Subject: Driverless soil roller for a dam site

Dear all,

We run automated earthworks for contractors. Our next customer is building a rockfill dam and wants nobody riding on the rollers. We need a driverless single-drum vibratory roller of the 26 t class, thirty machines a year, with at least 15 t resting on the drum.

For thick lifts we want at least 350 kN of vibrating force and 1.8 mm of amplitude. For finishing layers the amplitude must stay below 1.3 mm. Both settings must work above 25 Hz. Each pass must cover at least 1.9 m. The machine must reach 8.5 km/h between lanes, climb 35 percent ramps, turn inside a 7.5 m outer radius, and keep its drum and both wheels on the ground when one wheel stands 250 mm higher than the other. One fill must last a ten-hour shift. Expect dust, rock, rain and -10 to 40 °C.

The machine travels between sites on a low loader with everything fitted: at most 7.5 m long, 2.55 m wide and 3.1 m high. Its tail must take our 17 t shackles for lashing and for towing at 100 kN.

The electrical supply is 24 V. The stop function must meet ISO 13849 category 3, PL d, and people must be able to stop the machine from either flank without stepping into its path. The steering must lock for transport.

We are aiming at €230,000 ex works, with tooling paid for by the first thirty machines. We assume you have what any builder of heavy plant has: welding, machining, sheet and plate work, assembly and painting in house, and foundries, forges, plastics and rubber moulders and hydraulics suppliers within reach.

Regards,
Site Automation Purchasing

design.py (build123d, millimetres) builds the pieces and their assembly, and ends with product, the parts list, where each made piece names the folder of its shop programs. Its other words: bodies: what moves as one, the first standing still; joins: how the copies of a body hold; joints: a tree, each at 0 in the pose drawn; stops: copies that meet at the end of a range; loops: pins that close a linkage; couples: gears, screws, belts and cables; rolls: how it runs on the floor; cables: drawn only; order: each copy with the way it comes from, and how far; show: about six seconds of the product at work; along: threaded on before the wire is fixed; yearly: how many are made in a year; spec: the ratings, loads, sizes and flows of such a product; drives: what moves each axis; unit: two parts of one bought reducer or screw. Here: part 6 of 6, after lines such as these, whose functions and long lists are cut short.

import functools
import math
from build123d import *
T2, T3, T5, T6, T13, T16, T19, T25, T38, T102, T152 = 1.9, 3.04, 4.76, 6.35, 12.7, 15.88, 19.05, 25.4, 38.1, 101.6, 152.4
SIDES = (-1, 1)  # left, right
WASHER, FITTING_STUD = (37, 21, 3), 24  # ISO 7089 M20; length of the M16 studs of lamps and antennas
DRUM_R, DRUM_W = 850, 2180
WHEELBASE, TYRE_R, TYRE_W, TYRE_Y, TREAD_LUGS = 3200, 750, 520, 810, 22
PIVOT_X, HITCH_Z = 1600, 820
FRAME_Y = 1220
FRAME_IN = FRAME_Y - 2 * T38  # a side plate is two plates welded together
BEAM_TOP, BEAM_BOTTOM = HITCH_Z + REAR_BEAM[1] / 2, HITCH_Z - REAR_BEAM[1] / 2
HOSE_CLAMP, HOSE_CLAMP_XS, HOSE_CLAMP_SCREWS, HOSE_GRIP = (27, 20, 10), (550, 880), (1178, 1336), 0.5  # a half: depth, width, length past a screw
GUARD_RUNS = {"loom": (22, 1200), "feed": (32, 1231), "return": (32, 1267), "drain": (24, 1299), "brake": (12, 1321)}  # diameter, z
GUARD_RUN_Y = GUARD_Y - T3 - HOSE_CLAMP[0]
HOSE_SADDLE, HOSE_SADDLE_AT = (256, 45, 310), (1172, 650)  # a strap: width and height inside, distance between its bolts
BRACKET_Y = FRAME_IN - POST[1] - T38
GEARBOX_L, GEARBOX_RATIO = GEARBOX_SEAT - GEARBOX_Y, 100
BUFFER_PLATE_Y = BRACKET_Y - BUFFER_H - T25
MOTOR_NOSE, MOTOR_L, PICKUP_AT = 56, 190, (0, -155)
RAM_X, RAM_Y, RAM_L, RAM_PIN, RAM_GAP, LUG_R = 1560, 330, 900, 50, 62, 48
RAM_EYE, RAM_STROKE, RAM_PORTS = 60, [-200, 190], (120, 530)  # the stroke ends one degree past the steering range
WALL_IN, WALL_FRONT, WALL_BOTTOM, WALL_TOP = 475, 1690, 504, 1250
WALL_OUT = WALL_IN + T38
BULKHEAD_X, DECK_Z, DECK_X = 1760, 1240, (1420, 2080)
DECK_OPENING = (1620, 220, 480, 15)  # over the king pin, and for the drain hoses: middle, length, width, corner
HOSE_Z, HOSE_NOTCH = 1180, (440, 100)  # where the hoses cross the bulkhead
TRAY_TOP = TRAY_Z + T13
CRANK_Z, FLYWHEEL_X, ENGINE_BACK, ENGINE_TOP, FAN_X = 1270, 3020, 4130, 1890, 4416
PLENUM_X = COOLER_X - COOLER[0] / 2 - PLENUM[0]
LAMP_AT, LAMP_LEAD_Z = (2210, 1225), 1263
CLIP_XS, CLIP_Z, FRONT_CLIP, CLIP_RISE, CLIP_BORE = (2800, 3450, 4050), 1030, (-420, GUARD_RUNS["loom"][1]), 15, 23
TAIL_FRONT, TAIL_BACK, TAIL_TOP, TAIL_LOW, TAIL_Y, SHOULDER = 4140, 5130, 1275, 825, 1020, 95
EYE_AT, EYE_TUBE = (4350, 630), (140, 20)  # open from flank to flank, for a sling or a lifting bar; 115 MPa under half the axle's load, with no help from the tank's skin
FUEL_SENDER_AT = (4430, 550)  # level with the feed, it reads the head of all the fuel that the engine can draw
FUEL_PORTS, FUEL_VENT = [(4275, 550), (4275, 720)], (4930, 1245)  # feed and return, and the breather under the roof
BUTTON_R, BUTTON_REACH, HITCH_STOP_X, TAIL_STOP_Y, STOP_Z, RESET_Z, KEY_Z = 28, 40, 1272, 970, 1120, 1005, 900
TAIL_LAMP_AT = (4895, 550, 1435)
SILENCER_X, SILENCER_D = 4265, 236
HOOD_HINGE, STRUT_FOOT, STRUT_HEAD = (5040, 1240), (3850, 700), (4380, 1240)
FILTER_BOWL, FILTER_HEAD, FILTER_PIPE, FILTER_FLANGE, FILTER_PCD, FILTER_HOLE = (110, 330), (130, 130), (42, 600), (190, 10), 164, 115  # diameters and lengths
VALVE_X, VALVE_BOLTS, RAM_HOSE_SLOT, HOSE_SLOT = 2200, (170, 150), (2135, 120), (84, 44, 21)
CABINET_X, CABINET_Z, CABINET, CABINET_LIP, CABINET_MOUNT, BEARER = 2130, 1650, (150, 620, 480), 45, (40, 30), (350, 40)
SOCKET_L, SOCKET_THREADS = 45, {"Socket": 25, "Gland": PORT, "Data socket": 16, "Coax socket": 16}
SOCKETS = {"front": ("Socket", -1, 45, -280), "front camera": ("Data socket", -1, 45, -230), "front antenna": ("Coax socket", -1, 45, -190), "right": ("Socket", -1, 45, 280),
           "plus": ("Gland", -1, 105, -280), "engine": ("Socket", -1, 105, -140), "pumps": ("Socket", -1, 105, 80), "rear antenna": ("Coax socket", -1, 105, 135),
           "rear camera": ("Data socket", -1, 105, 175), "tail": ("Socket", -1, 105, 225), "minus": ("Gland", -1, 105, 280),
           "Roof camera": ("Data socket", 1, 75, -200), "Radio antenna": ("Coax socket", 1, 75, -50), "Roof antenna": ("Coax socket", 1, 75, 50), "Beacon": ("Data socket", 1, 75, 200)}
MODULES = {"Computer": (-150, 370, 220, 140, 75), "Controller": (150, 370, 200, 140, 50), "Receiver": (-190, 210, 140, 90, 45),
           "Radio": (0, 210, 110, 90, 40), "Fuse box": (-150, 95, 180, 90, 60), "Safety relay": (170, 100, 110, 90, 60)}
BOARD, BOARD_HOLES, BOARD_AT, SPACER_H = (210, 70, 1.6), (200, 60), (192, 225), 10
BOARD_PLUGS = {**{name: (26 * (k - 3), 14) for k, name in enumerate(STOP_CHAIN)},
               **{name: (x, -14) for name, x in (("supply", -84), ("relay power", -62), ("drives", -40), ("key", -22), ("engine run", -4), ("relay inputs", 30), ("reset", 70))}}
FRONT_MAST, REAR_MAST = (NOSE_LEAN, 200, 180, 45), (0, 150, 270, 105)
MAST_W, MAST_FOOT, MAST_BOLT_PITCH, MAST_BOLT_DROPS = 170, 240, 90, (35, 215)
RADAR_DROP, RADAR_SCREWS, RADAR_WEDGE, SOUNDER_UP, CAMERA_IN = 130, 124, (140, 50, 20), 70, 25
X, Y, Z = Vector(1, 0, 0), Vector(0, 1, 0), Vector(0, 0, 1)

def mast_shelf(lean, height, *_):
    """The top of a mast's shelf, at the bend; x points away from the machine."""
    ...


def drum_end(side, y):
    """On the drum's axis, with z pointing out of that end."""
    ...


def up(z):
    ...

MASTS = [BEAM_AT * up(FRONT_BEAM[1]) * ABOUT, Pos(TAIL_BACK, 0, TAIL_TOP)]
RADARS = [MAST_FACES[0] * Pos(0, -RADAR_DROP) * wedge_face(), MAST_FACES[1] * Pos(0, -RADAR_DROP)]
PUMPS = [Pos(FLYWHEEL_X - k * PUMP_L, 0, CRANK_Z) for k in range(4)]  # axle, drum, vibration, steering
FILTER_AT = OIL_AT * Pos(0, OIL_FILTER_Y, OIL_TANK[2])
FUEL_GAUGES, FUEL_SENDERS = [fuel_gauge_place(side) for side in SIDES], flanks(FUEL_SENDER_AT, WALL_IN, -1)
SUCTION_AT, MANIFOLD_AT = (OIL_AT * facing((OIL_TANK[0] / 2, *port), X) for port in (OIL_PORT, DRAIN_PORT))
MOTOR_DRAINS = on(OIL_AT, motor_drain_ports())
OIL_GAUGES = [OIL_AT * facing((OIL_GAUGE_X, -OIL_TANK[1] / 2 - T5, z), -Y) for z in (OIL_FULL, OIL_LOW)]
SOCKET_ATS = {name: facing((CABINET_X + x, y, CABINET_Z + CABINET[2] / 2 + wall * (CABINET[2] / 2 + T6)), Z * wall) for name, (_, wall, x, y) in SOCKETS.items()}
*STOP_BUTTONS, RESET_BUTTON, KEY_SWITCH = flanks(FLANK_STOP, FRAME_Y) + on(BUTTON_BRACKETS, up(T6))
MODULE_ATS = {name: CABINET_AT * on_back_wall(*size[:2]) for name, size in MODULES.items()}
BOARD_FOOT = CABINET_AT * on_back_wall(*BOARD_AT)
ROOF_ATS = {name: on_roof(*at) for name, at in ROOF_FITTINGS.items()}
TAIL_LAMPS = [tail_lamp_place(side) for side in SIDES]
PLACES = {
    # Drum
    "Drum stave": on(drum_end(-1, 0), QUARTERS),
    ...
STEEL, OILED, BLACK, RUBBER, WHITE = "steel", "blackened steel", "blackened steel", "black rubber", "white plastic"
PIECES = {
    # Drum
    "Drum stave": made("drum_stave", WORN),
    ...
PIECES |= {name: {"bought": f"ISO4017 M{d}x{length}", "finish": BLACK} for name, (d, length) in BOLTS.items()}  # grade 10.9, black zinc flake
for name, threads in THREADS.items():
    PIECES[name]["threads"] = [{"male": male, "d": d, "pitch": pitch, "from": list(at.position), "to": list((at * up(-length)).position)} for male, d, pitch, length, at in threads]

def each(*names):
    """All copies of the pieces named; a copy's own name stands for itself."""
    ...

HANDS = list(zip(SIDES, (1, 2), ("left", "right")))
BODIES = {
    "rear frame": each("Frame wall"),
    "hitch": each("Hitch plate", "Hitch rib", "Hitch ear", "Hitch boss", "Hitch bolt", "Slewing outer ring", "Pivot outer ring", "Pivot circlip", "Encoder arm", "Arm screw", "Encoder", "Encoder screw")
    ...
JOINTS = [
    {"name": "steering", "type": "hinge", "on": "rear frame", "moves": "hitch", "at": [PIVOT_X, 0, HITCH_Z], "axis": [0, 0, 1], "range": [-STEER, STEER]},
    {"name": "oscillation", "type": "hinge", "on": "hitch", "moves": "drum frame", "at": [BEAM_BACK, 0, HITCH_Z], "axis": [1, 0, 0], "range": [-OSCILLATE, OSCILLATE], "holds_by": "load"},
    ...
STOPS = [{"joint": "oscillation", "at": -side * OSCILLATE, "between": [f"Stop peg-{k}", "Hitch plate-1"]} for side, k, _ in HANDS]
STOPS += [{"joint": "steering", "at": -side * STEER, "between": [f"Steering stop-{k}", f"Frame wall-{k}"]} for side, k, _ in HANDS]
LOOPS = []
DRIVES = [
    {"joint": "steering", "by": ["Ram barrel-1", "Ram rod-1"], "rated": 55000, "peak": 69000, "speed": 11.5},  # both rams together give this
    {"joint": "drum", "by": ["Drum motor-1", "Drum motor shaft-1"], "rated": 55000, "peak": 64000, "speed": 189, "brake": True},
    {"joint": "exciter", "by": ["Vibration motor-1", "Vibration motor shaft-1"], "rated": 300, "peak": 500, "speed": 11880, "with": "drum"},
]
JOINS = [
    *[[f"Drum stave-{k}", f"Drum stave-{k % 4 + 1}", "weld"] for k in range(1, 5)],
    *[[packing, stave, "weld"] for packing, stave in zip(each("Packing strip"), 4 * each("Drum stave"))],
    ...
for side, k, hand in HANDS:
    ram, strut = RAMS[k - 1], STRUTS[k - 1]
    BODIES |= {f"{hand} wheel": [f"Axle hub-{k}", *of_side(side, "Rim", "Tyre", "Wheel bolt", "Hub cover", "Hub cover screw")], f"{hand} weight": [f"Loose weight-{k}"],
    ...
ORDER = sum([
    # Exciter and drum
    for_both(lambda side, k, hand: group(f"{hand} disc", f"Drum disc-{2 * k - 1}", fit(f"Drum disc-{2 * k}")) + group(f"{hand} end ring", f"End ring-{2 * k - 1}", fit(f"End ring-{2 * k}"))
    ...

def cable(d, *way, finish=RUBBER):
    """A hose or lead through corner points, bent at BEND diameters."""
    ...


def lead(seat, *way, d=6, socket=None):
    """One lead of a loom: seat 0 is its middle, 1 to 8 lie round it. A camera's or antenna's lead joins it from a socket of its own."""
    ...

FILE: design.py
BEND, LOOM_R, LOOP_X, UNDER_CABINET, RISER_X, GUARD_RUN_Z = 3.2, 8, 1733, 1490, 2092, FRONT_CLIP[1]
MOTOR_PORT_Y, LOOM_Y = {-1: -1100, 1: BRACKET_Y + T38 + 27}, FRAME_IN - CLIP_RISE


def from_socket(name, z=UNDER_CABINET):
    end = (SOCKET_ATS[name] * up(SOCKET_L)).position
    return [end, (end.X, end.Y, z)]


def over_hitch(side, y, x, run):
    """A slack loop over the hitch, out along the rear beam, kept low as the deck swings over it, and through both clamps under the hose guard."""
    return ["drum frame", (x, side * (y + 60), HOSE_Z - 25), (x, side * HOSE_SADDLE_AT[1], BEAM_TOP + 20), *[(at, side * GUARD_RUN_Y, GUARD_RUNS[run][1]) for at in (x, HOSE_CLAMP_XS[0] - 50)]]


def under_deck(side):
    return [*from_socket("front" if side < 0 else "right", HOSE_Z + 38), *[(x, side * 205, HOSE_Z + 38) for x in (1870, LOOP_X)]]


def drum_loom(side):
    return [*under_deck(side), *over_hitch(side, 245, 1286, "loom"), (400, side * LOOM_Y, GUARD_RUN_Z)]


def to_motor(side, x, run):
    """From under the hose guard, down to the port block of the drum motor (left) or the vibration motor (right)."""
    z = GUARD_RUNS[run][1]
    return [(300, MOTOR_PORT_Y[side], z), (x, MOTOR_PORT_Y[side], z), (x, MOTOR_PORT_Y[side], DRUM_R + 42)]


def to_stud(at, length, run=40):
    return [(at * up(-z)).position for z in (length + run, length)]


def mast_leads(k, end, seats, *trunk):
    """To radar, sounder, camera and antenna."""
    beside, (_, _, shelf, antenna) = MAST_W / 2 + 30, (FRONT_MAST, REAR_MAST)[k]
    face, top = MASTS[k], MASTS[k] * mast_shelf(*(FRONT_MAST, REAR_MAST)[k])
    ends = [(None, RADARS[k], [(y, 35, 36) for y in (beside, 50)]), (None, face, [(44, y, SOUNDER_UP) for y in (beside, 42)]),
            (f"{end} camera", top, [(55, beside, -48), *[(shelf - CAMERA_IN, y, -48) for y in (beside, 30)]]),
            (f"{end} antenna", top, [(100, beside, -60), (antenna, 0, -60), (antenna, 0, -FITTING_STUD)])]
    return [lead(seat, *trunk, *[(at * Pos(*p)).position for p in points], socket=socket) for seat, (socket, at, points) in zip(seats, ends)]


def cabinet_end(name, k):
    """From one end of the k-th lead in the cabinet to that lead's layer behind the door."""
    layer, pin = CABINET_X + 100 + 5 * (k % 9), sum(name in ends for ends in CABINET_LEADS[:k])
    if name in SOCKETS:
        middle = (sum(name in ends for ends in CABINET_LEADS) - 1) / 2
        at, over = [(SOCKET_ATS[name] * Pos(0, 5 * (pin - middle), -z)).position for z in (16, 34)]
        return [at, over] + [(layer, over.Y, over.Z)] * (SOCKETS[name][2] < 100)
    if name in BOARD_PLUGS:
        at = (BOARD_FOOT * Pos(*BOARD_PLUGS[name], SPACER_H + BOARD[2])).position
    else:
        at = (MODULE_ATS[name] * Pos(10 * (pin // 2) - 25, SIDES[pin % 2] * (MODULES[name][3] / 2 + 7), 30)).position
    return [at, (layer, at.Y, at.Z)]


# Rails: 24 V battery rail, two 12 V 180 Ah in series and the 28 V 70 A alternator, negative on the engine and strapped to the frame; 70 mm2 through the isolator to the starter.
#        24 V control rail, 60 A, 16 mm2 from the isolator's fuse to the fuse box and back to the battery, each core through its gland: computer, controller, receiver, radio, sensors, lamps.
#        24 V drive rail, 8 A: a 10 A fuse in the fuse box, the stop board, two contacts of the safety relay in series, the controller's output stage.
# Stop:  the stop board chains six buttons and the radio's stop into two loops, which the safety relay feeds with test pulses and compares. Each opens both; the drive rail drops,
#        the pumps centre and the brakes close. The rail stays off until the reset button is pressed and let go, and a welded contact or a short between the loops bars the reset.
#        The engine's run line, 1 A, comes off the drive rail through the key switch. It feeds the engine controller's ignition input and the start relay's coil,
#        so a stop, the key or the isolator shuts down engine, pumps and fan, and bars a start, whatever the computer does.
# Controller outputs, 3 A each, on the drive rail: three pumps and the steering and brake release valves, 1.2 A each, and the motors' shift solenoids;
#        on the control rail, so that they outlast a stop: lamps, beacon and sounders. It reads the sensors; the computer reads radars and cameras. The crankshaft turns the fan.
# Poles of the 28 in each socket: front 27 (steering encoder, inclinometer, radar and two stop buttons 4 each, drum motor 5, sounder 2);
#        right 15 (two stop buttons, exciter speed 3, accelerometer 2, step lamp 2); pumps 18 (three pumps 4 each, valves 6);
#        engine 23 (J1939 and start 6, run line 2, axle motor 5, oil level 4, two fuel senders and the step lamp 2 each);
#        tail 22 (radar, two stop buttons, and reset, key, sounder and two lamps 2 each). The radio reports the fuel level, and the computer parks the machine at a tenth.
#        Each camera and the beacon has an M12 socket, and each antenna a TNC socket.
CABINET_LEADS = [
    *[("Fuse box", name) for name in ("Computer", "Controller", "Receiver", "Radio", "supply")], *[("Computer", name) for name in ("Controller", "Receiver", "Radio")],
    *[("Safety relay", name) for name in ("relay power", "relay inputs", "Controller")], ("drives", "Controller"), ("remote stop", "Radio"),
    ("front", "left drum"), ("front", "left hitch"), ("right", "right drum"), ("right", "right hitch"), ("tail", "left tail"), ("tail", "right tail"), ("tail", "reset"),
    *[(name, "Controller") for name in ("front", "right", "pumps", "engine", "tail", "Beacon")], *[(name, "Computer") for name in ("front camera", "rear camera", "Roof camera")],
    *[(name, "Receiver") for name in ("front antenna", "rear antenna", "Roof antenna")], ("Radio antenna", "Radio"), ("tail", "key"), ("engine", "engine run"),
]
NOSE_LOOM = [*drum_loom(-1), (-860, -LOOM_Y, GUARD_RUN_Z), (-860, -300, 1250), (-880, -280, 1375), (-1245, -135, 1325)]
TAIL_LOOM = [*from_socket("tail"), (2380, 395, 1400), *[(x, WALL_IN - CLIP_RISE, CLIP_Z) for x in (2700, 4850)]]
PUMP_LOOM, ENGINE_LOOM = [*from_socket("pumps"), (2300, 130, UNDER_CABINET)], [*from_socket("engine"), (2860, -200, UNDER_CABINET)]
FLANK_LOOMS = {-1: [*from_socket("engine"), (LAMP_AT[0], -420, UNDER_CABINET)], 1: [*from_socket("right", 1400), (LAMP_AT[0], 420, 1400)]}
FUEL_LOOM = [*from_socket("engine"), (2480, -300, 1400), *[(x, CLIP_RISE - WALL_IN, CLIP_Z) for x in (2700, 4250)], (FUEL_SENDER_AT[0], CLIP_RISE - WALL_IN, 800)]
FILTER_PORT, ISOLATOR = FILTER_AT.position + (FILTER_HEAD[0] / 2, 0, 70), PLACES["Isolator"][0].position - X * 21
SUCTION, MANIFOLD = (at.position + X * 85 for at in (SUCTION_AT, MANIFOLD_AT))
CABLES = [
    # Batteries
    cable(14, (2330, -225, 1181), (2430, -225, 1181), (2430, -150, 1100), (2430, 150, 1100), (2430, 225, 1181), (2330, 225, 1181)),
    cable(14, (2330, 365, 1181), (3110, 365, 1181), (3110, 222, 1181)),
    *[cable(14, *way, finish="red rubber") for way in (
        [(2330, -365, 1181), (2430, -365, 1181), (2430, -400, 1350), ISOLATOR + (0, 16, -28)],
        [ISOLATOR + Y * 32, ISOLATOR + Y * 85, (2535, -380, 1440), (2640, -455, 1300), (3040, -455, 1230), (3090, -275, 1230), (3155, -275, 1230)],
        [(3425, -260, 1230), (3520, -260, 1230), (3520, -260, 940), (3520, 290, 940), (3520, 290, 1460), (3920, 290, 1460)])],
    cable(9, *from_socket("plus", 1545), (2410, -415, 1545), ISOLATOR + (-20, 16, 28), finish="red rubber"),
    cable(9, *from_socket("minus", 1310), (2321, 365, 1240), (2321, 365, 1189)),
    cable(14, (3600, 190, 1180), (3600, 330, 1120), (3600, WALL_IN, 1180)),
    # Inside the cabinet
    *[cable(4, *cabinet_end(a, k), *cabinet_end(b, k)[::-1]) for k, (a, b) in enumerate(CABINET_LEADS)],
    *[cable(9, *[(MODULE_ATS["Fuse box"] * Pos(side * 80, 0, z)).position for z in (60, 92)], *to_stud(SOCKET_ATS[name], 16, 85), finish=finish)
      for side, name, finish in ((-1, "plus", "red rubber"), (1, "minus", RUBBER))],
    # Pumps, valves, axle, engine and oil tank
    *[lead(seat, *PUMP_LOOM, *[(pump.position.X - 130, y, z) for y, z in ((130, UNDER_CABINET), (130, CRANK_Z + 132), (95, CRANK_Z + 132))], d=7) for seat, pump in zip((1, 3, 7), PUMPS)],
    lead(5, *from_socket("pumps"), (VALVE_X - 5, 125, 1420), (VALVE_X, 125, 1075), (VALVE_X, 20, 1075), d=9),
    lead(6, *ENGINE_LOOM, (2860, -200, 1110), (2810, 0, 950), (2810, 0, TYRE_R + 75)),
    lead(8, *ENGINE_LOOM, (3100, -330, 1440), (3560, -330, 1440), (3560, -240, 1440), d=10),
    lead(4, *FLANK_LOOMS[-1], (2100, -420, 1560), *[(OIL_GAUGES[1] * up(z)).position for z in (70, 35)]),
    # Fuel senders; the right one's lead is tied along the cross tube
    lead(2, *FUEL_LOOM, *to_stud(FUEL_SENDERS[0], -35, -40)),
    lead(3, *FUEL_LOOM, *[(FUEL_SENDER_AT[0], side * 370, EYE_AT[1] + 10) for side in SIDES], *to_stud(FUEL_SENDERS[1], -35, -40)),
    # Hitch and drum frame
    lead(1, *under_deck(-1), (LOOP_X, -70, HOSE_Z + 38), "hitch", (PIVOT_X, -70, 1158), (PIVOT_X, -29, 1158)),
    lead(8, *under_deck(-1), (LOOP_X, -45, HOSE_Z + 38), "drum frame", (1300, -20, 1150), *[(PLACES["Inclinometer"][0] * Pos(x, 0, 14)).position for x in (90, 35)]),
    lead(2, *drum_loom(1), (0, LOOM_Y, GUARD_RUN_Z), *[(drum_end(1, y) * Pos(*PICKUP_AT)).position for y in (LOOM_Y, BUFFER_PLATE_Y + T25 + 30)]),
    *mast_leads(0, "front", (0, 5, 2, 3), *NOSE_LOOM),
    # Tail and roof
    *mast_leads(1, "rear", (0, 1, 6, 5), *TAIL_LOOM, (5020, 180, STOP_Z), (TAIL_BACK + 44, 180, STOP_Z)),
    lead(2, *TAIL_LOOM, *[(x, y, RESET_Z) for x, y in ((5000, 420), (TAIL_BACK + 20, 420), (TAIL_BACK + 20, 850))], *to_stud(RESET_BUTTON, 16)),
    cable(6, *[at - Z * 7 for at in to_stud(RESET_BUTTON, 16, 30)[::-1]], *to_stud(KEY_SWITCH, 16, 30)),  # two of that lead's four cores go on to the key
    *[cable(6, *from_socket(name, 2215), *to_stud(at, FITTING_STUD, 60)) for name, at in ROOF_ATS.items()],
    cable(6, *from_socket("Radio antenna", 2240), *to_stud(PLACES["Radio antenna"][0], FITTING_STUD)),
    # Oil: suction, case drains (0.4 bar cold), steering supply, charge pressure to the brake valve and on to both brakes, that valve's own tank line, and the return through cooler and filter
    *[cable(d, port + (0, side * y, z), (x, port.Y + side * y, port.Z + z), (x, side * 66, 1335))
      for d, port, side in ((35, SUCTION, 1), (28, MANIFOLD, -1)) for x, y, z in ((2310, -18, -10), (2570, 0, 20), (2830, 18, -10))],
    cable(44, SUCTION - (22, 44, 0), (2175, 58, 1300)),
    cable(24, (2790, -30, TYRE_R + 69), (2790, -30, 950), (2900, -30, 1165)),
    cable(12, (2830, -30, 1165), (2730, -30, 1020), (VALVE_X + 100, -30, 1020)),
    cable(18, (2120, 0, 1220), (2035, 0, 1220), (2035, 0, 1030), (VALVE_X - 100, 0, 1030)),
    cable(12, (2270, -55, 1020), (2270, -140, 1020), (2900, -140, 1020), (2900, -62, TYRE_R + 125)),
    cable(GUARD_RUNS["brake"][0], (VALVE_X - 100, -40, 1030), (1950, -80, 1030), (1840, -80, 1160), (1740, -80, 1160), *over_hitch(-1, 80, 1060, "brake"), *to_motor(-1, -104, "brake")),
    cable(16, *[(VALVE_X - 85, y, z) for y, z in ((-35, TRAY_TOP + 95), (-35, 1100), (-95, 1170), (-95, MANIFOLD.Z), (MANIFOLD.Y + 44, MANIFOLD.Z))]),
    cable(35, (VALVE_X + 100, 25, 1020), (2450, 25, 1020), (2800, 350, 1020), (PLENUM_X, 350, 1020)),
    cable(35, (PLENUM_X, 368, 1062), (2550, 320, 1062), (2440, 320, 1510), (RISER_X, 320, 1510), (RISER_X, FILTER_PORT.Y, FILTER_PORT.Z), FILTER_PORT),
    # Air, the lagged exhaust pipe, charge air and water
    cable(80, (3535, 200, 1912), (3665, 262, 1802)),
    cable(100, (3820, 280, 1707), (SILENCER_X - SILENCER_D / 2, 280, 1707), finish=STEEL),
    cable(55, (3720, 305, 1619), (3800, 365, 1490), (PLENUM_X, 365, 1490)),
    cable(55, (PLENUM_X, -365, 1480), (4100, -365, 1480), (3950, -365, 1700), (3830, -228, 1715)),
    cable(45, (ENGINE_BACK, -150, 1545), (4280, -315, 1550), (PLENUM_X, -315, 1550)),
    cable(45, (ENGINE_BACK, -150, 1150), (4320, -300, 920), (PLENUM_X, -300, 920)),
]
for side, k, hand in HANDS:
    pump_x, (slot_x, slot_y), drain = PUMPS[k].position.X, RAM_HOSE_SLOT, (MOTOR_DRAINS[k - 1] * up(30)).position
    CABLES += [
        # Closed loops: to the drum motor on the left (42 MPa) and the vibration motor on the right (33 MPa), with their case drains; to the axle motor (42 MPa)
        *[cable(GUARD_RUNS[run][0], (pump_x - back, side * 66, 1250), (pump_x - back, side * (y + 90), 1250), (1950, side * y, HOSE_Z + 5), (BULKHEAD_X, side * y, HOSE_Z),
                *over_hitch(side, y, x, run), *to_motor(side, port, run)) for back, y, x, run, port in ((190, 115, 1180, "return", -56), (115, 155, 1230, "feed", 82))],
        cable(GUARD_RUNS["drain"][0], drain, *[(DECK_OPENING[0] + 10, drain.Y, z) for z in (drain.Z, HOSE_Z + 28)], *over_hitch(side, 194, 1262, "drain"), *to_motor(side, -85, "drain")),
        cable(32, (2905, side * 66, 1230), (2905, side * 235, 1230), (2705, side * 235, TYRE_R), (2705, side * 125, TYRE_R)),
        # Steering ram, head and rod end
        *[cable(18, (x, side * 55, 1025), (x, side * slot_y, 1025), (x, side * slot_y, HITCH_Z + 66), f"{hand} ram", (RAM_X + RAM_L - port - 12 * way, side * (RAM_Y - 12), HITCH_Z + 70))
          for port, way in zip(RAM_PORTS, (1, -1)) for x in [slot_x + 15 * way]],
        # Fuel
        *[cable(14, (x, side * (WALL_IN - 30), z), (x, side * 330, z), (rise, side * 8 - 300, z + 100), (rise, side * 8 - 300, top - 100), (end - side * 12, -230, top))
          for (x, z), rise, end, top in zip(FUEL_PORTS, (4010, 4040), (3930, 3980), (1330, 1715))],
        # Motor, stop buttons and lamps
        lead(4, *drum_loom(side), (215, side * LOOM_Y, 1165), *[(106, MOTOR_PORT_Y[side], DRUM_R + z) for z in (150, 42)]),
        lead(7, *drum_loom(side), (-140, side * LOOM_Y, GUARD_RUN_Z), *to_stud(STOP_BUTTONS[k - 1], 16, FRAME_Y - 10 - LOOM_Y)),
        lead(6, *drum_loom(side)[:-3], (1286, side * (GUARD_RUN_Y - 40), GUARD_RUN_Z - 6), *to_stud(STOP_BUTTONS[k + 1], 16, 20)),
        lead(5 - 2 * side, *TAIL_LOOM, *[(x, side * y, STOP_Z) for x, y in ((5000, 420), (TAIL_BACK + 20, 420), (TAIL_BACK + 20, 850))], *to_stud(STOP_BUTTONS[k + 3], 16)),
        lead(0, *FLANK_LOOMS[side], *[(LAMP_AT[0], side * y, LAMP_LEAD_Z) for y in (420, WALL_OUT + T5)]),
        lead(6 + 2 * side, *TAIL_LOOM, *[(HOOD_HINGE[0], side * 330, z) for z in (1150, HOOD_HINGE[1])], "engine hood", (4850, side * 350, 1255), (4810, side * 390, TAIL_LAMP_AT[2]),
             *to_stud(TAIL_LAMPS[k - 1], FITTING_STUD, 60)),
    ]

product = {
    "name": "Driverless single-drum vibratory roller, 26 t",
    "yearly": 30,
    "pieces": PIECES,
    "bodies": BODIES,
    "joins": JOINS,
    "joints": JOINTS,
    "stops": STOPS,
    "loops": LOOPS,
    "couples": [{"follows": "drum rotor", "drive": "drum", "ratio": -GEARBOX_RATIO, "between": ["Gearbox input-1", "Gearbox output-1"], "unit": True}],
    "drives": DRIVES,
    "rolls": {"along": [-1, 0, 0], "wheels": [["drum", *each("Drum stave")], ["left wheel", "Tyre-1"], ["right wheel", "Tyre-2"]]},
    "cables": CABLES,
    "order": ORDER,
    "show": [
        {"move": {"roll": 1800, "exciter": 2160}, "seconds": 2.5, "steady": True},
        {"move": {"roll": 2200, "steering": 30}, "seconds": 1.2},
        {"move": {"roll": 2800, "steering": -30}, "seconds": 1.8},
        {"move": {"roll": 3000, "steering": 0, "left weight": 180, "right weight": 180}, "seconds": 1},
        {"move": {"roll": 0, "exciter": 0}, "seconds": 2.5, "steady": True},
    ],
    "spec": {"grams": 26_000_000, "volts": 24, "loads": [{"on": "Step tread-3", "newtons": 2000}, {"joint": "oscillation", "newton_metres": 52_000}]},
}
